**Kick-off: four-finger pneumatic soft gripper for packing robots**

Packers of jars, tubs and soaps need one robot gripper for many product sizes. Hard jaws mark these goods, and changing grippers costs them time. We want to sell a soft one with four fingers that works pointing down.

**Goods:** dry, with upright sides, 25 to 75 mm across, at least 25 mm tall, up to 250 g. The robot accelerates at up to 3 m/s².

**Landing:** heights in a tray vary by 5 mm, and the robot doesn't measure them. An empty gripper may press on the tray with no more than 10 N.

**Size and mass:** at most 120 mm across, fingers spread included; at most 140 mm from finger tips to the far end of the connections; at most 250 g.

**What the customer has:**
- a control unit with vacuum adjustable up to 60 kPa, and a release pulse of at most 15 kPa
- hose, 6 mm outside and 4 mm inside
- a bracket plate, 3 to 7 mm thick, with a 12.2 mm hole

**Connections:** the buyer picks one of three:
1. one hose from behind the bracket
2. two hoses behind the bracket, so that the line can run on to the next gripper
3. two hoses on the gripper's side of the bracket, with the fingers' direction kept within 5° either way

**Life and surroundings:** one million picks is the aim. It works indoors and is wiped down daily.

**Volume and cost:** 3,000 grippers a year. For planning, count all three connections with each. Works cost is to stay under 60 euros with one connection.

**Our shop:** we mould rubber and plastics and turn bar. Moulds are loaded and cleared by hand, and the lathes have no driven tools, so every cross hole is a second operation.

---

## What each finger has to do

The worst lift is 0.25 kg × (9.8 + 3) m/s² = 3.2 N. With four fingers and a cautious friction of 0.5, each tip must press with 3.2 / (4 × 0.5) = 1.6 N.

To reach a 25 mm piece from an opening above 75 mm, each tip travels more than 25 mm inward. I open the fingers to 84 mm and design for 20 mm, so that some travel is left to build force at 25.

## One chamber, or many moving pieces

| Choice | Alternative | Why it loses |
|---|---|---|
| One chamber whose floor swings all four fingers | Four hollow fingers, each with its own chamber | A 21 × 6 mm void gives 7.6 N at 60 kPa. On a 4 mm lever and a 33 mm finger that is 0.9 N at the tip, before the rubber's own stiffness |
| | Piston, links and hinged fingers | Strong enough, but four hinges, four links and a sliding seal cost money, and hard links sit near the goods |
| Stiff cup inside the roof | Thick silicone roof | To dish by only 1 mm it must be about 19 mm thick (p·a⁴/64D, E = 4 MPa), some 130 g |
| Body joined 18 mm above the finger roots | Joined at the rim | The glue would lie in the fold and bend at every pick |
| Sprung stem | Let the fingers give on landing | Four 33 mm fingers, taken as 22 × 6 mm all along, buckle at about 14 N together (E = 4 MPa), over the 10 N limit |

Vacuum pulls the floor up, the lower wall rolls inward, and the fingers swing in. Air let back in opens them, with no return spring.

## The floor, the fold and the fingers

The floor is a 3 mm spherical membrane that sags 6 mm. Over the 89 mm bore, 60 kPa gives 0.06 × 6,220 = 373 N, or 93 N for each finger's quarter. The wall folds at about r 47, 41 mm above the tips. Pressing with 4 N there takes 4 × 0.041 = 0.16 N m, which needs under 2 mm of effective lever from those 93 N. The silicone's stiffness takes an unknown share, so at 60 kPa I rate the tips at 4 N on pieces of 30 to 70 mm and 2.7 N on 20 mm. Larger pieces get only 30 kPa, which leaves 4 × 30 / 60 = 2 N at best, as the stiffness doesn't halve with the vacuum. All three are estimates to be tested.

The fingers are 33 mm long and 25 mm wide. The floor's lowest point is 27 mm above the tips, so it clears a wide piece 25 mm tall. The gripping face is hollow across, to cup round goods, and waisted by 2.5 mm along its length, which leaves about 6 mm of thickness at the waist. The flanks run together by 20° each, so that the tips reach a small piece before neighbours touch. A 3 mm fillet eases the root, where the membrane folds.

## Keeping the roof up and the port open

The support cup has 2 mm walls. A bare 2 mm plate would see about 35 MPa but dish by some 3 mm, so twelve ribs stand 7.5 mm below the roof. They also reach 1.5 mm past the port's boss: when the membrane lands on them, air still reaches the port. The skirt ends in a round rim 7 mm below the seam, which keeps the bending below the lap.

The lap is 6 mm long and runs up from the seam, 10 mm above the fold. Vacuum presses it together. A 15 kPa pulse pulls with 99 N on about 1,720 mm², only 0.06 MPa.

## Three stems on one port

All three stems end in the same M10 × 1 nose. The nose seats on the brass insert's floor, so metal takes the 2 N m and the rubber collar is always squeezed by 0.5 mm, a fifth of the 2.5 mm of rubber above the insert.

An M12 × 1 sleeve passes the bracket's hole and is clamped by two nuts. The stem slides in it. Air runs inside the stem or enters below the sleeve, so no seal slides.

- **Straight:** a tube with a sunk head, screwed into the stem after sleeve and spring are on. Head and spring seat are both wider than the 7 mm bore, so one piece couldn't be assembled.
- **Twin:** tube and stem in one; a screwed-on tee is the stop.
- **Side inlet:** two ports below the spring and a solid hexagon rod, 5.9 mm in a 6 mm hole. Before plating it turns by about 1.7° either way.

The stroke is 10 mm on the straight stem and 13 mm on the others. On a 25 mm piece the tips rise by 18 mm as they close. A stem pushed in by 5 to 10 mm gives that much back, so the tips end 8 to 13 mm above the tray.

The straight stem's spring (0.6 mm wire, 9.4 mm mean diameter, 4.25 active coils) has 70,000 × 0.6⁴ / (8 × 9.4³ × 4.25) = 0.32 N/mm: 2.2 N fitted and 5.5 N pushed home. The spring seats stop the sleeve before the coils close.

## How each piece is made

A core 89 mm wide can't leave through a 10 mm port, so the body is two mouldings. Fingers, floor and lower wall come from one mould, which saves four glued joints.

| Piece | Material | Process and what it asks |
|---|---|---|
| Cap | Silicone | Pressed over the primed support cup |
| Finger cup | Silicone | Pressed, drawn along the fingers; four like slides form the waisted faces |
| Support cup | PA6-GF30 | Injection moulded round the insert; 0.6° draft; bears the silicone's 150 °C cure |
| Port insert | Brass C360 | Turned from 14 mm hexagon bar, which leaves a flange that can't turn in the plastic |
| Stems, tee | Brass C360, nickel plated | Turned from 12 mm hexagon bar; cross ports tapped in a jig; the side-inlet rod's six flats milled afterwards, here or outside |
| Stem tube | Brass C360, nickel plated | Turned from round bar |
| Sleeves | Brass C360, nickel plated | Turned; bore reamed or broached |
| Springs | Stainless steel 304 | Coiled, ends closed and ground |

Free-cutting brass keeps lathe time short, which the cost aim needs; nickel is there for the wiping, which is still to be tested. Hose barbs, nuts and fibre washers are bought.

## Hoses, assembly and service

Each hose pushes onto an M5 barb with a 2.5 mm airway. The tee's airway is as narrow; the rest of the line is wider. There are no cables.

1. Mould the support cup round the insert, then the cap over both.
2. Glue the finger cup into the cap with silicone adhesive and test for leaks.
3. Straight stem: barb into tube; sleeve, nuts and spring over the tube; tube into stem with permanent adhesive.
4. Other stems: spring, sleeve and nuts from the rear, then tee or stop nut with removable sealant, then barbs.
5. Screw the stem into the body and clamp the sleeve in the bracket. For this the rear nut comes off, and on the twin stem the tee before it; the tee goes back on with fresh sealant.

A worn body unscrews from its stem and is replaced whole. The slide gets PTFE grease every 500 hours.

## Check against the brief

| Target | Verdict |
|---|---|
| 25 to 75 mm across | Met in travel: 84 mm open, 81 mm between the edges of the hollow faces; 20 mm closed |
| 25 mm tall | Met in travel: on a 25 mm wide piece the tips end 8 to 13 mm above the tray, well below its top |
| 250 g at 3 m/s² | To be tested: 1.6 N a tip needed, 2.7 N estimated on 20 mm and at best 2 N over 70 mm, before the load pulls the fingers open. That takes 0.8 × 34.5 / 22.7 = 1.2 N on 25 mm and 0.2 N on 75 mm. If the grip falls short, the floor needs more lever on the fingers |
| 5 mm height variation | Met: 10 mm stroke |
| Landing under 10 N | Met when all tips land together: 5.5 N spring + 1.8 N moving weight = 7.3 N. To be tested on one tip: there 10 N is reached at a slide friction of 0.04, less than greased brass usually has, unless the finger folds first, at about 3.6 N. If it doesn't fold, the guide must change as described below |
| 120 mm across | Not shown: about 108 mm with fingers spread by 5°, but that angle is an estimate, and 120 mm is reached at about 14°. The spread at 15 kPa has to be measured; if it is too wide, the lower wall must be thicker |
| 140 mm long | Met: 126.5 mm with each stem |
| 250 g gripper | Met by estimate: about 200 g with the straight stem, under 220 g with either of the others |
| Vacuum, pulse, hose, bracket | Met with one limit: 60 kPa for pieces up to 70 mm, 30 kPa above that; 15 kPa pulse, barbs for 4 mm bore, plates of 3 to 7 mm |
| Three connections | Met |
| Direction within 5° | Met with the side-inlet stem, once its sleeve is clamped at the right angle: 2.6° either way at the loosest fit, before plating |
| One million picks | To be tested: the lap and the finger roots decide it |
| Daily wiping | To be tested |
| 3,000 a year | Suits hand-loaded moulds and bar turning, except for the side-inlet rod's flats and the cross holes in tee and side-inlet stem, 9,000 second operations a year with all three connections counted; press, lathe and milling hours to be planned |
| 60 euros | Not costed; served by the single finger moulding, brass bar and bought fittings |

Trade-offs I accept, except the first, which stays open:

- **Short guide:** the round bore guides over 14.9 mm. Landing on one tip, 50 mm off centre, it locks if friction exceeds 14.9 / (2 × 50) = 0.15. Greased it should slide and dry it can lock, but either way it can press with more than 10 N unless the finger folds first. If tests show that the finger doesn't fold, the sleeve must get a low-friction liner and be longer, for which 13.5 mm of the 140 mm is left.
- **Large pieces:** over 70 mm the vacuum must be turned down to 30 kPa, or the roots stretch too far.
- **Low, narrow pieces:** those below the brief's 25 mm height can need the robot to follow down while the fingers close.
- **Round stems** turn freely; only the side-inlet stem keeps direction.

design.py (build123d, millimetres) builds the pieces and their assembly, and ends with product, the parts list, where each made piece names the folder of its shop programs. Its other words: bodies: what moves as one, the first standing still; joins: how the copies of a body hold; joints: a tree, each at 0 in the pose drawn; stops: copies that meet at the end of a range; springs: their two ends; order: each copy with the way it comes from, and how far; show: about six seconds of the product at work; stands: false if it is held, hung or bolted down; mounted: what a wall, door or bench holds; beside: lies by the product; part_of: the larger machine; limbs: a latch, tab or flap that bends as part of its piece; carries: the load of its use; yearly: how many are made in a year; spec: the ratings, loads, sizes and flows of such a product; drives: what moves each axis; tools: tool points with their payload; tolerances: datums, sizes and fits that matter, by piece.

FILE: design.py
"""Four-finger soft gripper: a silicone cup that closes under vacuum, and its three sprung stems."""

import math

from build123d import *


# Body; heights are from the finger tips
HEIGHT, FINGER_L = 77, 33
COLLAR_D, COLLAR_H = 14, 1.5
TOP_Z = HEIGHT - COLLAR_H
TOP_D, TOP_EDGE_R, CROWN_STEP = 90, 6, 0.2  # a fine line runs round below the rounded edge
SEAM_D, SEAM_Z, SEAM_STEP, SEAM_EDGE_R = 95, 51, 0.2, 0.4
RIM_D, RIM_BAND, RIM_EDGE_R = 102, 2, 0.2

# Cap
CAP_H = TOP_Z - SEAM_Z
CAP_WALL, ROOF_T, ROOF_FILLET = 2.6, 2.5, 4
LAP_D, LAP_L, BOND_GAP = 91.8, 6, 0.3  # the lap runs up from the seam, away from the fold, and is bonded with RTV silicone
PORT_CLEAR_D = 10.2
WALL_SLOPE = (SEAM_D - TOP_D) / 2 / CAP_H

# Support cup: it bears the vacuum on roof and wall, and the fingers' roots roll about its rim
SUPPORT_Z = TOP_Z - ROOF_T
SUPPORT_T, SKIRT_Z, SKIRT_PLAY = 2, 44, 0.1
CUP_BORE = 89  # of the finger cup, which the skirt centres
KNEE_R, KNEE_Z = CUP_BORE / 2 - SKIRT_PLAY, SEAM_Z + LAP_L + BOND_GAP  # the cap's rubber covers it down to here
ROOF_R = TOP_D / 2 + WALL_SLOPE * ROOF_T - CAP_WALL
BOSS_D, DRAFT = 20, 0.6  # round the insert
RIBS, RIB_T, RIB_EDGE_R = 12, 1.5, 0.5
RIB_START, RIB_PROUD = 8, 1.5  # the membrane lands on the ribs, so it can't shut the port

# Finger cup
MEMBRANE_D, MEMBRANE_T, MEMBRANE_SAG, MEMBRANE_FILLET = 92, 3, 6, 3  # spherical floor
FINGERS, TIPS_D, ROOTS_D, OPENING = 4, 101, 101.4, 84
FINGER_W, FINGER_EDGE_R = 25, 0.8
FLANK_ANGLE, GRIP_EDGE_R = 20, 1.5  # they leave 45 between neighbours, so that the tips reach the smallest piece before they meet
HOLLOW_R = 22  # across the gripping face; it leaves flanks 10 thick
WAIST_Z, WAIST_DEPTH, ROOT_SWEEP = 17, 2.5, 4
ROOT_FILLET = 3  # blends gripping face and flanks into the membrane, which folds there at every grip
TREADS, TREAD_Z, TREAD_PITCH = 8, 6, 3.5  # fine ribs on the back of the right finger
TREAD_R, TREAD_H, TREAD_ARC = 1, 0.5, 18

# Threads, ISO 261
PORT_D, PORT_PITCH = 10, 1  # M10 x 1
MOUNT_D, MOUNT_PITCH = 12, 1  # M12 x 1
M5_D, M5_PITCH, M5_DRILL = 5, 0.8, 4.2
M7_D, M7_PITCH, M7_DRILL = 7, 0.75, 6.25
THREAD_ALLOWANCE = 0.08  # male threads are cut so much under size, crests too, and are 6g once plated; plated holes take a 6G tap
LEAD_IN = 0.3

# Stems; heights are from the face that seals on the collar
STEM_L, NOSE_L = 50, 10
NOSE_CHAMFER, NOSE_RELIEF_D, NOSE_RELIEF_L = 0.7, 8.6, 2
NOSE_BORE, NOSE_FLOOR, TUBE_BORE, DRILL_POINT = 6.5, 2, 5, 140
HEX_AF, HEX_CHAMFER, HEX_LAND = 12, 30, 0.96  # the corners are turned off to 0.96 of the flats
STRAIGHT_HEX_H, TWIN_HEX_H, BLOCK_H = 6.5, 3.5, 10
SIDE_HEX_H, SIDE_PORT_Z = 8.5, 4.8
SEAT_D, SEAT_H, LONG_SEAT_H = 8.2, 5, 6.5
GUIDE_D, GUIDE_PLAY = 7, 0.06  # a plain bearing, with PTFE grease that is renewed every 500 hours
KEY_AF, KEY_PLAY = 6, 0.1  # the side-inlet stem's rod, once plated, can turn by about 3 degrees
KEY_BAND = 0.025  # plus or minus, across the flats of rod and bore
KEYED_MOUTH_D = 7.2  # clears the hexagon's corners and leaves the stop nut a flat seat
TAP_L, PLUG_L = 7.5, 9  # M5 in the rear end, and the length left at its core size
STUD_L, STUD_CHAMFER, STUD_RELIEF_D, STUD_RELIEF_L = 6.2, 0.5, 4, 1.2

# Tube of the straight stem: its head is the stop and the barb's seat, and its point seats on the floor of the stem's socket
HEAD_D, HEAD_H, RECESS_D = 8.6, 1.5, 9  # sunk in the sleeve's rear face
SOCKET_D, SOCKET_L, SOCKET_TAP_L = 7.1, 13, 11
POINT_D, POINT_L, POINT_BORE, M7_L = 6, 3.2, 3, 7.5

# Port insert: the nose seats on its floor, which sets the collar's squeeze at a fifth
COLLAR_SQUEEZE = 0.5
INSERT_D, INSERT_SUNK, INSERT_FLOOR, INSERT_BORE = 13, 1, 1.5, 5
PORT_DEPTH = NOSE_L + COLLAR_SQUEEZE - COLLAR_H - INSERT_SUNK
PORT_RELIEF_D, PORT_RELIEF_L = 10.3, 1.5
INSERT_L = PORT_DEPTH + INSERT_FLOOR
FLANGE_AF, FLANGE_T, FLANGE_DEPTH = 14, 5, 3  # a hexagon, which takes the spanner's torque into the support cup
BOSS_H = INSERT_SUNK + INSERT_L - ROOF_T

# Sleeves, nuts and springs
SLEEVE_L, SLEEVE_CHAMFER = 17, 0.7
NUT_AF, NUT_T = 17, 4  # panel nut M12 x 1
STOP_NUT_AF, STOP_NUT_T = 8, 4.7  # ISO 4032 M5
SPRING_D, SPRING_WIRE = 10, 0.6
SPRING_COILS, LONG_SPRING_COILS = 4.25, 5.5  # active; the ends are closed and ground
SPRING_L, LONG_SPRING_L = 15, 19.5
SPRING_FREE, LONG_SPRING_FREE = 22, 28  # some 2 N fitted, and 5 to 6 N pushed home
STROKE = SPRING_L - SEAT_H

# Hose barb for 6 x 4 tube, and its washer
BARB_AF, BARB_HEX_H, TAIL_L = 7, 2.5, 8
TAIL_D, TAIL_TIP_D, CREST_D = 4, 3.8, 4.8
CRESTS, CREST_PITCH, CREST_LAND = 2, 3, 0.5
AIRWAY_D, BARB_THREAD_L = 2.5, 4.5
WASHER_D, WASHER_T = 8, 1  # DIN 7603 A, 5 x 8; hard fibre, snug on the thread

# Places
STEM_Z = HEIGHT - COLLAR_SQUEEZE  # the straight stem is the one screwed in
SOCKET_Z = STRAIGHT_HEX_H + SEAT_H - SOCKET_L
STRAIGHT_SLEEVE_Z = STRAIGHT_HEX_H + SPRING_L
TWIN_SLEEVE_Z = TWIN_HEX_H + LONG_SPRING_L
SIDE_SLEEVE_Z = SIDE_HEX_H + LONG_SPRING_L
STRAIGHT_REAR, TWIN_REAR, SIDE_REAR = (z + SLEEVE_L for z in (STRAIGHT_SLEEVE_Z, TWIN_SLEEVE_Z, SIDE_SLEEVE_Z))
STRAIGHT_TUBE_L, ROD_L = STRAIGHT_REAR - SOCKET_Z, LONG_SPRING_L - LONG_SEAT_H + SLEEVE_L
NUT_STUD_L = STEM_L - SIDE_REAR
TWIN_BORES = [(NOSE_BORE, NOSE_L + TWIN_HEX_H - NOSE_FLOOR), (TUBE_BORE, NOSE_L + TWIN_REAR - PLUG_L)]  # diameter, and depth from the nose
SIDE_BORES = [(NOSE_BORE, NOSE_L - NOSE_FLOOR), (M5_DRILL, NOSE_L + SIDE_PORT_Z)]
STRAIGHT_NUTS, TWIN_NUTS, SIDE_NUTS = (0.7, 8.7), (6.5, 12.5), (0.7, 10)  # along the sleeve; the robot's bracket goes between them
SPARES_X, SPARES_Y = 118, 36

# Motion
PIVOT_R, PIVOT_Z = 47, 41  # the wall rolls in below the support cup's rim, 10 under the lap
GRIP_MIN, SPREAD = 20, -5  # the smallest piece held; degrees under a release pulse
VACUUM_BAR, TIP_NEWTONS, PAYLOAD_KG = 0.6, 4, 0.25  # each tip presses so on pieces of 30 and more, and with 2.7 N on one of 20

ON_BASE = (Align.CENTER, Align.CENTER, Align.MIN)
HANGING = (Align.CENTER, Align.CENTER, Align.MAX)


def corner(sketch, x, y):
    """The corner of a sketch that lies nearest to x, y."""
    return sketch.vertices().sort_by_distance((x, y, 0))[0]


def make_cap():
    """Upper half of the chamber's skin, moulded over the support cup; its lip lies over the finger cup's. Origin: the middle of the top face."""
    top_r, seam_r, lap_r = TOP_D / 2, SEAM_D / 2, LAP_D / 2 + BOND_GAP
    crown_r = top_r + WALL_SLOPE * TOP_EDGE_R
    pocket_r, lap_end = INSERT_D / 2, KNEE_Z - TOP_Z
    with BuildPart() as cap:
        with BuildSketch(Plane.XZ) as section:
            with BuildLine():
                Polyline((PORT_CLEAR_D / 2, COLLAR_H), (COLLAR_D / 2, COLLAR_H), (COLLAR_D / 2, 0), (top_r - CROWN_STEP, 0),
                         (crown_r - CROWN_STEP, -TOP_EDGE_R), (crown_r, -TOP_EDGE_R), (seam_r, -CAP_H), (lap_r, -CAP_H),
                         (lap_r - WALL_SLOPE * LAP_L, lap_end), (KNEE_R, lap_end), (ROOF_R, -ROOF_T),
                         (pocket_r, -ROOF_T), (pocket_r, -INSERT_SUNK), (PORT_CLEAR_D / 2, -INSERT_SUNK), close=True)
            make_face()
            fillet(corner(section, top_r, 0), TOP_EDGE_R)
            fillet(corner(section, seam_r, -CAP_H), SEAM_EDGE_R)
            fillet(corner(section, COLLAR_D / 2, COLLAR_H), SEAM_EDGE_R)
            fillet(corner(section, ROOF_R, -ROOF_T), ROOF_FILLET)
        revolve(axis=Axis.Z)
    return cap.part


def make_support_cup():
    """The stiff inside of the cap, moulded round the port insert. Origin: the middle of the top face."""
    draft = math.tan(math.radians(DRAFT))
    rim, knee = SKIRT_Z + SUPPORT_T / 2 - SUPPORT_Z, KNEE_Z - SUPPORT_Z
    rim_r, taper = KNEE_R - (knee - rim) * draft, 2 * (knee - rim) * draft
    inner_r, boss_r = ROOF_R + (WALL_SLOPE - 1) * SUPPORT_T, BOSS_D / 2 + (BOSS_H - SUPPORT_T) * draft
    with BuildPart() as support:
        with BuildSketch(Plane.XZ) as section:
            with BuildLine():
                Polyline((rim_r - SUPPORT_T, rim), (KNEE_R - SUPPORT_T - taper, knee), (inner_r, -SUPPORT_T), (boss_r, -SUPPORT_T),
                         (BOSS_D / 2, -BOSS_H), (0, -BOSS_H), (0, 0), (ROOF_R, 0), (KNEE_R, knee), (rim_r, rim))
                ThreePointArc((rim_r, rim), (rim_r - SUPPORT_T / 2, rim - SUPPORT_T / 2), (rim_r - SUPPORT_T, rim))
            make_face()
            fillet(corner(section, ROOF_R, 0), ROOF_FILLET)
            fillet(corner(section, inner_r, -SUPPORT_T), ROOF_FILLET - SUPPORT_T)
            fillet(corner(section, boss_r, -SUPPORT_T), SUPPORT_T / 2)
        revolve(axis=Axis.Z)
        with PolarLocations(0, RIBS, start_angle=180 / RIBS):
            add(support_rib(ROOF_R - SUPPORT_T / 10))
        fillet(support.edges(Select.NEW), RIB_EDGE_R)
        with Locations((0, 0, ROOF_T - INSERT_SUNK)):
            add(insert_blank(), mode=Mode.SUBTRACT)
    return support.part


def support_rib(end):
    """From the boss into the wall, with a round edge for the membrane to lie on."""
    with BuildPart() as rib:
        with BuildSketch(Plane.XY.offset(-SUPPORT_T)):
            with Locations(((RIB_START + end) / 2, 0)):
                SlotOverall(end - RIB_START, RIB_T)
        extrude(amount=BOSS_H + RIB_PROUD - SUPPORT_T, dir=(0, 0, -1), taper=DRAFT)
        fillet(rib.edges().group_by(Axis.Z)[0], RIB_EDGE_R)
    return rib.part


def finger():
    """One finger on +x, with its root let into the membrane and its back not yet trimmed."""
    flank_x = math.sqrt(TIPS_D**2 - FINGER_W**2) / 2
    slant = math.tan(math.radians(FLANK_ANGLE))
    near, far, top = OPENING / 2 - HOLLOW_R / 2, RIM_D / 2 + ROOT_FILLET, FINGER_L + RIM_BAND / 2
    hollow_x = OPENING / 2 - HOLLOW_R
    sweep_z = FINGER_L - ROOT_SWEEP
    with BuildPart() as slab:
        with BuildSketch():
            Polygon(*[(x, side * (FINGER_W / 2 + (x - flank_x) * slant)) for x, side in ((near, -1), (far, -1), (far, 1), (near, 1))], align=None)
        extrude(amount=top)
        with BuildSketch(Plane.XZ):
            with BuildLine():
                face = ThreePointArc((OPENING / 2, 0), (OPENING / 2 + WAIST_DEPTH, WAIST_Z), (OPENING / 2 + WAIST_DEPTH / 2, sweep_z))
                root = TangentArc(face @ 1, (OPENING / 2 - WAIST_DEPTH, top), tangent=face % 1)
                Polyline(root @ 1, (hollow_x, top), (hollow_x, 0), face @ 0)
            make_face()
        revolve(axis=Axis((hollow_x, 0, 0), (0, 0, 1)), mode=Mode.SUBTRACT)
        levels = slab.edges().group_by(Axis.Z)
        flank_edges = [edge for level in levels[1:-1] for edge in level if abs(edge.center().Y) > FINGER_W / 4]
        fillet([edge for edge in flank_edges if edge.center().X < flank_x - WAIST_DEPTH], GRIP_EDGE_R)
        extrude(slab.faces().sort_by(Axis.Z)[-1], amount=ROOT_FILLET)
    return slab.part


def make_finger_cup():
    """Lower half of the chamber: flared wall, membrane and fingers in one moulding. Origin: the middle between the tips."""
    rim_r, lip_r, bore_r = RIM_D / 2, SEAM_D / 2 + SEAM_STEP, CUP_BORE / 2
    pole, root_z, lip_z = FINGER_L - MEMBRANE_SAG, FINGER_L + RIM_BAND / 2, SEAM_Z + LAP_L
    sphere = ((MEMBRANE_D / 2) ** 2 + MEMBRANE_SAG**2) / (2 * MEMBRANE_SAG)
    floor_z = pole + sphere - math.sqrt((sphere - MEMBRANE_T) ** 2 - bore_r**2)
    between_fingers = (0, 0, 180 / FINGERS)
    with BuildPart() as cup:
        with Locations((0, 0, pole + sphere)):
            Sphere(sphere, rotation=between_fingers)
        with PolarLocations(0, FINGERS):
            add(finger())
        fillet([edge for edge in cup.edges(Select.NEW) if edge.center().Z < root_z], ROOT_FILLET)
        Cone(TIPS_D / 2, ROOTS_D / 2, root_z, rotation=between_fingers, align=ON_BASE, mode=Mode.INTERSECT)
        back_edges = [edge for edge in cup.faces().filter_by(GeomType.CONE).edges() if edge.center().Z < pole]
        fillet([*cup.edges().group_by(Axis.Z)[0], *back_edges], FINGER_EDGE_R)
        with BuildSketch(Plane.XZ) as wall:
            Polygon((0, FINGER_L), (rim_r, FINGER_L), (rim_r, FINGER_L + RIM_BAND), (lip_r, SEAM_Z), (LAP_D / 2, SEAM_Z),
                    (LAP_D / 2 - WALL_SLOPE * LAP_L, lip_z), (0, lip_z), align=None)
            fillet(corner(wall, rim_r, FINGER_L), RIM_EDGE_R)
            fillet(corner(wall, lip_r, SEAM_Z), SEAM_EDGE_R)
        revolve(axis=Axis.Z)
        with BuildSketch(Plane.XZ) as chamber:
            with BuildLine():
                Polyline((0, pole + MEMBRANE_T), (0, lip_z), (bore_r + LEAD_IN, lip_z), (bore_r, lip_z - 2 * LEAD_IN), (bore_r, floor_z))
                RadiusArc((bore_r, floor_z), (0, pole + MEMBRANE_T), sphere - MEMBRANE_T)
            make_face()
            fillet(corner(chamber, bore_r, floor_z), MEMBRANE_FILLET)
        revolve(axis=Axis.Z, mode=Mode.SUBTRACT)
        with BuildSketch(Plane.XZ.rotated((0, 0, -TREAD_ARC / 2))):
            heights = [TREAD_Z + k * TREAD_PITCH for k in range(TREADS)]
            with Locations(*[((TIPS_D + (ROOTS_D - TIPS_D) * z / FINGER_L) / 2 + TREAD_H - TREAD_R, z) for z in heights]):
                Circle(TREAD_R)
        revolve(axis=Axis.Z, revolution_arc=TREAD_ARC)
    return cup.part


def insert_blank():
    """The insert's outside: a barrel with a hexagon flange."""
    with BuildPart() as blank:
        Cylinder(INSERT_D / 2, INSERT_L, align=HANGING)
        with Locations((0, 0, -FLANGE_DEPTH - FLANGE_T)):
            add(hexagon(FLANGE_AF, FLANGE_T))
    return blank.part


def make_port_insert():
    """M10 x 1, screw-cut into a relief above the floor. Origin: the middle of the top face."""
    with BuildPart() as insert:
        add(insert_blank())
        Cylinder(PORT_D / 2, PORT_DEPTH, align=HANGING, mode=Mode.SUBTRACT)
        with Locations((0, 0, -PORT_DEPTH)):
            Cylinder(PORT_RELIEF_D / 2, PORT_RELIEF_L, align=ON_BASE, mode=Mode.SUBTRACT)
        Hole(INSERT_BORE / 2)
    return insert.part


def hexagon(af, height, bevelled=(True, True)):
    """A length of hexagon bar on z = 0, its corners on x and turned off below and above."""
    land, reach = HEX_LAND * af / 2, 0.6 * af
    low, high = ((reach - land) * math.tan(math.radians(HEX_CHAMFER)) * cut for cut in bevelled)
    with BuildPart() as bar:
        with BuildSketch():
            RegularPolygon(af / 2, 6, major_radius=False)
        extrude(amount=height)
        with BuildSketch(Plane.XZ):
            Polygon((0, 0), (land, 0), (reach, low), (reach, height - high), (land, height), (0, height), align=None)
        revolve(axis=Axis.Z, mode=Mode.INTERSECT)
    return bar.part


def spigot(d, length, tip, relief_d, relief_l):
    """A male thread that hangs from z = 0, with its relief and lead-in."""
    with BuildPart() as thread:
        with BuildSketch(Plane.XZ):
            Polygon((0, 0), (0, -length), (d / 2 - tip, -length), (d / 2, tip - length), (d / 2, -relief_l),
                    (relief_d / 2, -relief_l), (relief_d / 2, 0), align=None)
        revolve(axis=Axis.Z)
    return thread.part


def stud(length):
    return spigot(M5_D, length, STUD_CHAMFER, STUD_RELIEF_D, STUD_RELIEF_L)


def drilled(d, depth):
    """A drill's hole from z = 0 upward, with its point."""
    with BuildPart() as hole:
        Cylinder(d / 2, depth, align=ON_BASE)
        with Locations((0, 0, depth)):
            Cone(d / 2, 0, d / 2 / math.tan(math.radians(DRILL_POINT / 2)), align=ON_BASE)
    return hole.part


def stem_head(hex_h, seat_h):
    """M10 x 1 nose, hexagon and spring seat."""
    with BuildPart() as head:
        add(hexagon(HEX_AF, hex_h))
        add(spigot(PORT_D, NOSE_L, NOSE_CHAMFER, NOSE_RELIEF_D, NOSE_RELIEF_L))
        with Locations((0, 0, hex_h)):
            Cylinder(SEAT_D / 2, seat_h, align=ON_BASE)
    return head.part


def make_straight_stem():
    """Its socket clears the tube in the spring seat, and is tapped M7 x 0.75 below that."""
    with BuildPart() as stem:
        add(stem_head(STRAIGHT_HEX_H, SEAT_H))
        with Locations((0, 0, STRAIGHT_HEX_H + SEAT_H)):
            Cylinder(SOCKET_D / 2, SEAT_H, align=HANGING, mode=Mode.SUBTRACT)
            Cylinder(M7_D / 2, SOCKET_TAP_L, align=HANGING, mode=Mode.SUBTRACT)
            Cylinder(M7_DRILL / 2, SOCKET_L, align=HANGING, mode=Mode.SUBTRACT)
        Hole(M5_DRILL / 2)
    return stem.part


def make_stem_tube():
    """Goes through sleeve and spring from the rear. Origin: the end of its point."""
    tube_r, under_head = (GUIDE_D - GUIDE_PLAY) / 2, STRAIGHT_TUBE_L - HEAD_H
    with BuildPart() as tube:
        with BuildSketch(Plane.XZ):
            Polygon((0, 0), (POINT_D / 2 - LEAD_IN, 0), (POINT_D / 2, LEAD_IN), (POINT_D / 2, POINT_L),
                    (tube_r, POINT_L + tube_r - POINT_D / 2), (tube_r, under_head), (HEAD_D / 2, under_head),
                    (HEAD_D / 2, STRAIGHT_TUBE_L), (0, STRAIGHT_TUBE_L), align=None)
        revolve(axis=Axis.Z)
        Hole(POINT_BORE / 2)
        with Locations(Location((0, 0, STRAIGHT_TUBE_L), (180, 0, 0))):
            add(drilled(M5_DRILL, STRAIGHT_TUBE_L / 2), mode=Mode.SUBTRACT)
            Cylinder(M5_D / 2, TAP_L, align=ON_BASE, mode=Mode.SUBTRACT)
    return tube.part


def make_twin_stem():
    """Head and tube in one, bored through, and tapped M5 at the rear."""
    with BuildPart() as stem:
        with Locations((0, 0, TWIN_REAR)):
            Cylinder((GUIDE_D - GUIDE_PLAY) / 2, ROD_L, align=HANGING)
        chamfer(stem.edges().group_by(Axis.Z)[-1], LEAD_IN)
        add(stem_head(TWIN_HEX_H, LONG_SEAT_H))
        Hole(M5_DRILL / 2)
        with Locations((0, 0, TWIN_REAR)):
            Cylinder(M5_D / 2, TAP_L, align=HANGING, mode=Mode.SUBTRACT)
        with Locations((0, 0, -NOSE_L)):
            for d, depth in TWIN_BORES:
                add(drilled(d, depth), mode=Mode.SUBTRACT)
    return stem.part


def make_side_inlet_head():
    """Tapped M5 across for two barbs, and in one with its solid hexagon rod, which ends in a stud for the stop nut."""
    with BuildPart() as head:
        add(stem_head(SIDE_HEX_H, LONG_SEAT_H))
        with Locations((0, 0, -NOSE_L)):
            for d, depth in SIDE_BORES:
                add(drilled(d, depth), mode=Mode.SUBTRACT)
        with Locations((0, 0, SIDE_PORT_Z)):
            Cylinder(M5_D / 2, 2 * HEX_AF, rotation=(90, 0, 0), mode=Mode.SUBTRACT)
        with Locations((0, 0, SIDE_REAR - ROD_L)):
            add(hexagon(KEY_AF - KEY_PLAY, ROD_L, (False, True)))
        with Locations(Location((0, 0, SIDE_REAR), (180, 0, 0))):
            add(stud(NUT_STUD_L))
    return head.part


def make_twin_block():
    """A tee, tapped M5 across for two barbs; it goes into the twin stem's tube with thread sealant."""
    with BuildPart() as block:
        add(hexagon(HEX_AF, BLOCK_H))
        add(stud(STUD_L))
        with Locations((0, 0, BLOCK_H / 2)):
            Cylinder(M5_D / 2, 2 * HEX_AF, rotation=(90, 0, 0), mode=Mode.SUBTRACT)
            Cylinder(AIRWAY_D / 2, BLOCK_H + STUD_L, align=HANGING, mode=Mode.SUBTRACT)
    return block.part


def sleeve_blank():
    """Threaded M12 x 1 from end to end, for a bracket with a 12.2 hole."""
    with BuildPart() as blank:
        Cylinder(MOUNT_D / 2, SLEEVE_L, align=ON_BASE)
        chamfer(blank.edges().filter_by(GeomType.CIRCLE), SLEEVE_CHAMFER)
    return blank.part


def make_guide_sleeve():
    """The stem tube's head stops on the floor of its recess, the twin block on the rim."""
    with BuildPart() as sleeve:
        add(sleeve_blank())
        with Locations((0, 0, SLEEVE_L)):
            CounterBoreHole(GUIDE_D / 2, RECESS_D / 2, HEAD_H)
        chamfer(sleeve.edges().filter_by(GeomType.CIRCLE).sort_by(SortBy.RADIUS)[:2], LEAD_IN)
    return sleeve.part


def make_keyed_sleeve():
    """Its hexagon bore keeps the side-inlet stem from turning."""
    mouth = KEYED_MOUTH_D / 2
    with BuildPart() as sleeve:
        add(sleeve_blank())
        with BuildSketch():
            RegularPolygon(KEY_AF / 2, 6, major_radius=False)
        extrude(amount=SLEEVE_L, mode=Mode.SUBTRACT)
        with Locations(Location(), Location((0, 0, SLEEVE_L), (180, 0, 0))):
            Cone(mouth, 0, mouth, align=ON_BASE, mode=Mode.SUBTRACT)
    return sleeve.part


def tail_outline():
    """Radius and height of the barb's tail, from its hexagon to its tip."""
    tip = BARB_HEX_H + TAIL_L
    outline = [(TAIL_D / 2, BARB_HEX_H)]
    for k in range(CRESTS, 0, -1):
        z = tip - k * CREST_PITCH
        outline += [(TAIL_D / 2, z), (CREST_D / 2, z + CREST_LAND), (CREST_D / 2, z + 2 * CREST_LAND)]
    return [*outline, (TAIL_TIP_D / 2, tip)]


def make_hose_barb():
    """M5 barb for tube of 4 bore. Origin: the face that presses the washer."""
    with BuildPart() as barb:
        add(hexagon(BARB_AF, BARB_HEX_H, (False, True)))
        add(spigot(M5_D, BARB_THREAD_L, STUD_CHAMFER, STUD_RELIEF_D, M5_PITCH))
        with BuildSketch(Plane.XZ):
            Polygon((0, BARB_HEX_H), *tail_outline(), (0, BARB_HEX_H + TAIL_L), align=None)
        revolve(axis=Axis.Z)
        Hole(AIRWAY_D / 2)
    return barb.part


def ring(outside, bore, height):
    with BuildPart() as part:
        Cylinder(outside / 2, height, align=ON_BASE)
        Hole(bore / 2)
    return part.part


def make_spring():
    return ring(SPRING_D, SPRING_D - 2 * SPRING_WIRE, SPRING_L)


def make_long_spring():
    return ring(SPRING_D, SPRING_D - 2 * SPRING_WIRE, LONG_SPRING_L)


def make_sealing_washer():
    return ring(WASHER_D, M5_D, WASHER_T)


def nut(af, height, thread):
    with BuildPart() as part:
        add(hexagon(af, height))
        Hole(thread / 2)
    return part.part


def make_mounting_nut():
    return nut(NUT_AF, NUT_T, MOUNT_D)


def make_stop_nut():
    return nut(STOP_NUT_AF, STOP_NUT_T, M5_D)


def lying(y, nut_z):
    """A stem on the floor with its nose to +x, resting on a flat of its front nut and a corner of its hexagon."""
    dip = math.atan2(NUT_AF / 2 - HEX_AF / math.sqrt(3), nut_z)
    return Pos(SPARES_X, y, NUT_AF / 2 * math.cos(dip) - nut_z * math.sin(dip)) * Rot(0, math.degrees(dip) - 90, 0)


def side_ports(z):
    """The two flats of a cross-tapped hexagon, with z pointing out."""
    return [Pos(0, way * HEX_AF / 2, z) * Rot(-90 * way, 0, 0) for way in (1, -1)]


def thread(male, d, pitch, start, end):
    return {"male": male, "d": d, "pitch": pitch, "from": [0, 0, start], "to": [0, 0, end]}


def barb_thread(rear):
    return thread(False, M5_D, M5_PITCH, rear, rear - TAP_L)


def cross_thread(z):
    return {"male": False, "d": M5_D, "pitch": M5_PITCH, "from": [0, -HEX_AF / 2, z], "to": [0, HEX_AF / 2, z]}


def key_flats(af, z, seat):
    """The band across the flats of the hexagon rod or its bore."""
    return {"general": "ISO 2768-mK", "datums": [seat, [0, -af / 2, z]], "features": [{"at": [0, af / 2, z], "place": KEY_BAND}]}


def tilt(opening):
    """Degrees that each finger turns to leave this opening between the tips."""
    inward = PIVOT_R - OPENING / 2
    return round(math.degrees(math.asin((PIVOT_R - opening / 2) / math.hypot(inward, PIVOT_Z)) - math.atan2(inward, PIVOT_Z)))


def finger_limb(name, x, y):
    """A finger with the strip of membrane that is its lever."""
    half = (FINGER_W + FINGER_EDGE_R) / 2
    xs, ys = (sorted(way * r for r in (half, RIM_D / 2 + 1)) if way else (-half, half) for way in (x, y))
    return {"name": name, "of": "Finger cup-1", "box": [[xs[0], ys[0], -1], [xs[1], ys[1], FINGER_L + RIM_BAND]],
            "at": [x * PIVOT_R, y * PIVOT_R, PIVOT_Z], "axis": [-y, x, 0], "range": [SPREAD, tilt(GRIP_MIN)]}


def along(place, x, y, z):
    """A direction of a stem, as it lies."""
    return [round(v, 4) for v in (place * Pos(x, y, z)).position - place.position]


def slide_steps(place, stem, spring, sleeve, nuts):
    """Spring and sleeve go over the stem from the rear, then the nuts onto the sleeve."""
    back = along(place, 0, 0, 1)
    return [{"put": [stem]}, *[{"put": [copy], "from": back, "travel": STEM_L} for copy in (spring, sleeve, *(f"Mounting nut-{n}" for n in nuts))]]


def barb_group(way, n):
    """The washer goes over the barb's thread first."""
    return {"group": f"barb {n}", "steps": [{"put": [f"Hose barb-{n}"]}, {"put": [f"Sealing washer-{n}"], "from": [-v for v in way], "travel": 10}]}


def barb_step(way, n):
    return {"put": [f"@barb {n}"], "from": way, "travel": 10}


def fingers_at(degrees):
    return {name: degrees for name in SIDES}


UP, DOWN, BACK, FRONT = [0, 0, 1], [0, 0, -1], [0, 1, 0], [0, -1, 0]
FITTED = Pos(0, 0, STEM_Z)
TWIN = lying(SPARES_Y, TWIN_SLEEVE_Z + TWIN_NUTS[0])
SIDE = lying(-SPARES_Y, SIDE_SLEEVE_Z + SIDE_NUTS[0])
SIDES = {"right finger": (1, 0), "back finger": (0, 1), "left finger": (-1, 0), "front finger": (0, -1)}
FINGER_TORQUE = round(TIP_NEWTONS * PIVOT_Z / 1000, 2)
SILICONE = {"material": "silicone", "finish": "#e45a32 rubber"}  # 60 Shore A, platinum-cured at 150 C, which the support cup bears
PLATED = {"material": "brass C360", "finish": "nickel"}
WIRE = {"material": "stainless steel 304", "finish": "stainless steel"}
NOSE_THREAD = thread(True, PORT_D, PORT_PITCH, -NOSE_RELIEF_L, -NOSE_L)
SLEEVE_THREAD = thread(True, MOUNT_D, MOUNT_PITCH, 0, SLEEVE_L)
TWIN_SET = ["Twin stem-1", "Long spring-1", "Guide sleeve-2", "Mounting nut-3", "Mounting nut-4", "Twin block-1",
            "Sealing washer-2", "Sealing washer-3", "Hose barb-2", "Hose barb-3"]
SIDE_SET = ["Side-inlet head-1", "Long spring-2", "Keyed sleeve-1", "Mounting nut-5", "Mounting nut-6", "Stop nut-1",
            "Sealing washer-4", "Sealing washer-5", "Hose barb-4", "Hose barb-5"]


if __name__ == "__main__":
    sleeve, long_spring, mounting_nut = make_guide_sleeve(), make_long_spring(), make_mounting_nut()
    barb, washer = make_hose_barb(), make_sealing_washer()
    ports = [FITTED * Pos(0, 0, STRAIGHT_REAR),
             *[TWIN * port for port in side_ports(TWIN_REAR + BLOCK_H / 2)],
             *[SIDE * port for port in side_ports(SIDE_PORT_Z)]]
    assembly = Compound(children=[
        Pos(0, 0, TOP_Z) * make_cap(),  # Cap-1
        Pos(0, 0, 0) * make_finger_cup(),  # Finger cup-1
        Pos(0, 0, SUPPORT_Z) * make_support_cup(),  # Support cup-1
        Pos(0, 0, TOP_Z - INSERT_SUNK) * make_port_insert(),  # Port insert-1
        FITTED * make_straight_stem(),  # Straight stem-1
        FITTED * Pos(0, 0, SOCKET_Z) * make_stem_tube(),  # Stem tube-1
        FITTED * Pos(0, 0, STRAIGHT_HEX_H) * make_spring(),  # Spring-1
        FITTED * Pos(0, 0, STRAIGHT_SLEEVE_Z) * sleeve,  # Guide sleeve-1
        *[FITTED * Pos(0, 0, STRAIGHT_SLEEVE_Z + z) * mounting_nut for z in STRAIGHT_NUTS],  # Mounting nut
        TWIN * make_twin_stem(),  # Twin stem-1
        TWIN * Pos(0, 0, TWIN_HEX_H) * long_spring,  # Long spring-1
        TWIN * Pos(0, 0, TWIN_SLEEVE_Z) * sleeve,  # Guide sleeve-2
        *[TWIN * Pos(0, 0, TWIN_SLEEVE_Z + z) * Rot(0, 0, 30) * mounting_nut for z in TWIN_NUTS],  # Mounting nut
        TWIN * Pos(0, 0, TWIN_REAR) * make_twin_block(),  # Twin block-1
        SIDE * make_side_inlet_head(),  # Side-inlet head-1
        SIDE * Pos(0, 0, SIDE_HEX_H) * long_spring,  # Long spring-2
        SIDE * Pos(0, 0, SIDE_SLEEVE_Z) * make_keyed_sleeve(),  # Keyed sleeve-1
        *[SIDE * Pos(0, 0, SIDE_SLEEVE_Z + z) * Rot(0, 0, 30) * mounting_nut for z in SIDE_NUTS],  # Mounting nut
        SIDE * Pos(0, 0, SIDE_REAR) * make_stop_nut(),  # Stop nut-1
        *[port * washer for port in ports],  # Sealing washer
        *[port * Pos(0, 0, WASHER_T) * barb for port in ports],  # Hose barb
    ])

product = {
    "name": "Four-finger pneumatic soft gripper",
    "yearly": 3000,  # grippers; a buyer gets one of the three stems, but all three are counted with each
    "pieces": {
        "Cap": {"folder": "cap", **SILICONE},
        "Finger cup": {"folder": "finger_cup", **SILICONE},
        "Support cup": {"folder": "support_cup", "material": "PA6-GF30", "finish": "black plastic"},
        "Port insert": {"folder": "port_insert", "material": "brass C360", "finish": "brass",
                        "threads": [thread(False, PORT_D, PORT_PITCH, 0, PORT_RELIEF_L - PORT_DEPTH)]},
        "Straight stem": {"folder": "straight_stem", **PLATED,
                          "threads": [NOSE_THREAD, thread(False, M7_D, M7_PITCH, STRAIGHT_HEX_H, STRAIGHT_HEX_H + SEAT_H - SOCKET_TAP_L)]},
        "Stem tube": {"folder": "stem_tube", **PLATED, "threads": [thread(True, M7_D, M7_PITCH, POINT_L, POINT_L + M7_L), barb_thread(STRAIGHT_TUBE_L)]},
        "Twin stem": {"folder": "twin_stem", **PLATED, "threads": [NOSE_THREAD, barb_thread(TWIN_REAR)]},
        "Twin block": {"folder": "twin_block", **PLATED, "threads": [thread(True, M5_D, M5_PITCH, -STUD_RELIEF_L, -STUD_L), cross_thread(BLOCK_H / 2)]},
        "Side-inlet head": {"folder": "side_inlet_head", **PLATED,
                            "threads": [NOSE_THREAD, cross_thread(SIDE_PORT_Z), thread(True, M5_D, M5_PITCH, SIDE_REAR + STUD_RELIEF_L, STEM_L)]},
        "Guide sleeve": {"folder": "guide_sleeve", **PLATED, "threads": [SLEEVE_THREAD]},
        "Keyed sleeve": {"folder": "keyed_sleeve", **PLATED, "threads": [SLEEVE_THREAD]},
        "Hose barb": {"bought": "miniature hose barb fitting M5, hose 4 mm, straight, hexagon 7, nickel-plated brass", "material": "brass", "finish": "nickel",
                      "grams": 1.8, "threads": [thread(True, M5_D, M5_PITCH, -M5_PITCH, -BARB_THREAD_L)]},
        "Spring": {"folder": "spring", **WIRE},
        "Long spring": {"folder": "long_spring", **WIRE},
        "Mounting nut": {"bought": "thin panel nut M12x1, hexagon 17, 4 thick, brass", "material": "brass", "finish": "nickel", "grams": 4.95,
                         "threads": [thread(False, MOUNT_D, MOUNT_PITCH, 0, NUT_T)]},
        "Stop nut": {"bought": "ISO4032 M5", "material": "steel", "finish": "nickel"},
        "Sealing washer": {"bought": "flat sealing washer DIN 7603 A 5 x 8 x 1, red vulcanised fibre", "material": "vulcanised fibre", "finish": "#b5302e plastic", "grams": 0.04},
    },
    "bodies": {"mount": ["Guide sleeve-1", "Mounting nut-1", "Mounting nut-2", "Spring-1"],
               "gripper": ["Straight stem-1", "Stem tube-1", "Sealing washer-1", "Hose barb-1", "Port insert-1", "Support cup-1", "Cap-1", "Finger cup-1"]},
    # The M10 nose is tightened to 2 N m on the insert's floor, and each barb to 1 N m on its washer.
    # Permanent anaerobic adhesive locks and seals the stem tube's thread, removable sealant the twin block and the stop nut.
    # The support cup is primed for the cap's rubber; its skirt stays bare, and free of the finger cup
    "joins": [["Support cup-1", "Port insert-1", "overmould"], ["Cap-1", "Support cup-1", "overmould"], ["Cap-1", "Port insert-1", "overmould"],
              ["Cap-1", "Finger cup-1", "glue"], ["Straight stem-1", "Stem tube-1", "glue"]],
    # The round tube has no key: only the hose and the spring's friction keep it from turning. The side-inlet stem is the keyed one
    "joints": [{"name": "stem", "type": "turn-slide", "on": "mount", "moves": "gripper", "at": [0, 0, STEM_Z + STRAIGHT_SLEEVE_Z], "axis": UP, "range": [0, STROKE]}],
    "stops": [{"joint": "stem.slide", "at": 0, "between": ["Stem tube-1", "Guide sleeve-1"]},
              {"joint": "stem.slide", "at": STROKE, "between": ["Straight stem-1", "Guide sleeve-1"]}],
    "springs": [{"copy": "Spring-1", "from": ["gripper", [0, 0, STEM_Z + STRAIGHT_HEX_H]], "to": ["mount", [0, 0, STEM_Z + STRAIGHT_SLEEVE_Z]]}],
    # The tips rise by 6 as they close to 50, by 14 to 30 and by 22 to 20. The stem, pushed home beforehand, gives back 10, which does for a ball of 20;
    # for a piece under 30 across that is lower than it is wide, the robot follows down by up to 5 while the fingers close
    "limbs": [finger_limb(name, *way) for name, way in SIDES.items()],
    # Air let back in opens the fingers, and a pulse of 15 kPa at most spreads them. A stem's second barb leads on to the next gripper or to the release valve.
    # Ejector and valve stand outside the product, which has no electrics.
    # The one chamber is the only drive, and no finger moves alone; it is listed once for each finger's quarter of the membrane
    "drives": [{"joint": name, "by": ["Finger cup-1", name], "rated": FINGER_TORQUE, "peak": 1.5 * FINGER_TORQUE, "speed": 150} for name in SIDES],
    "tools": [{"on": "Finger cup-1", "at": [0, 0, WAIST_Z], "payload_kg": PAYLOAD_KG}],
    "carries": [{"on": ["Finger cup-1"], "newtons": 10 * PAYLOAD_KG}],
    "order": [
        *[barb_group(way, n) for n, way in enumerate((UP, BACK, FRONT, BACK, FRONT), 1)],
        # Sleeve and spring go over the tube up to its head; the barb's hexagon then drives it into the stem
        {"group": "straight", "steps": [{"put": ["Stem tube-1"]}, barb_step(UP, 1),
                                        *[{"put": [copy], "from": DOWN, "travel": STEM_L}
                                          for copy in ("Guide sleeve-1", "Mounting nut-2", "Mounting nut-1", "Spring-1", "Straight stem-1")]]},
        # The support cup is moulded round the insert and the cap over both, not pushed on
        {"group": "body", "steps": [{"put": ["Port insert-1"]}, {"put": ["Support cup-1"], "from": UP, "travel": 35},
                                    {"put": ["Cap-1"], "from": UP, "travel": 35}, {"put": ["Finger cup-1"], "from": DOWN, "travel": 20}]},
        {"group": "twin", "steps": [*slide_steps(TWIN, "Twin stem-1", "Long spring-1", "Guide sleeve-2", (3, 4)),
                                    {"put": ["Twin block-1"], "from": along(TWIN, 0, 0, 1), "travel": 10}, barb_step(BACK, 2), barb_step(FRONT, 3)]},
        {"group": "side", "steps": [*slide_steps(SIDE, "Side-inlet head-1", "Long spring-2", "Keyed sleeve-1", (5, 6)),
                                    {"put": ["Stop nut-1"], "from": along(SIDE, 0, 0, 1), "travel": 10}, barb_step(BACK, 4), barb_step(FRONT, 5)]},
        {"put": ["@body"]},
        {"put": ["@straight"], "from": UP, "travel": 15},
        {"put": ["@twin"], "from": UP, "travel": 20},
        {"put": ["@side"], "from": UP, "travel": 20},
    ],
    "show": [{"move": fingers_at(SPREAD), "seconds": 0.5}, {"move": {"stem.slide": STROKE}, "seconds": 0.8},
             {"move": fingers_at(tilt(50)), "seconds": 0.8}, {"move": {"stem.slide": 0}, "seconds": 0.8}, {"move": fingers_at(0), "seconds": 0.6},
             {"move": {"stem.slide": STROKE}, "seconds": 0.6}, {"move": {**fingers_at(tilt(GRIP_MIN)), "stem.slide": 0}, "seconds": 1.2},
             {"move": fingers_at(0), "seconds": 0.8}],
    # The keyed fit's flats are held closer than the general tolerance
    "tolerances": {"Side-inlet head": key_flats(KEY_AF - KEY_PLAY, SIDE_REAR - SLEEVE_L / 2, [0, (M5_D + HEX_LAND * (KEY_AF - KEY_PLAY)) / 4, SIDE_REAR]),
                   "Keyed sleeve": key_flats(KEY_AF, SLEEVE_L / 2, [0, (KEYED_MOUTH_D + MOUNT_D) / 4, 0])},
    "stands": False,
    # The nuts clamp the robot's own bracket, 3 to 7 thick, which is not drawn; the twin block comes off to pass its hole
    "mounted": ["Mounting nut-1", "Mounting nut-2"],
    "beside": TWIN_SET + SIDE_SET,
    "part_of": "robot arm",
    "spec": {"grams": 200,  # an estimate for the gripper with one stem, without the two that lie beside it
             "mates": [["Guide sleeve-1", "M12x1"]],
             # The pressure is below the atmosphere's, so the air runs from out to in while the fingers close
             "flows": [{"of": "air", "bar": VACUUM_BAR, "in": [0, 0, STEM_Z + STEM_L - 1], "out": [0, 0, SEAM_Z], "bore": AIRWAY_D}]},
}
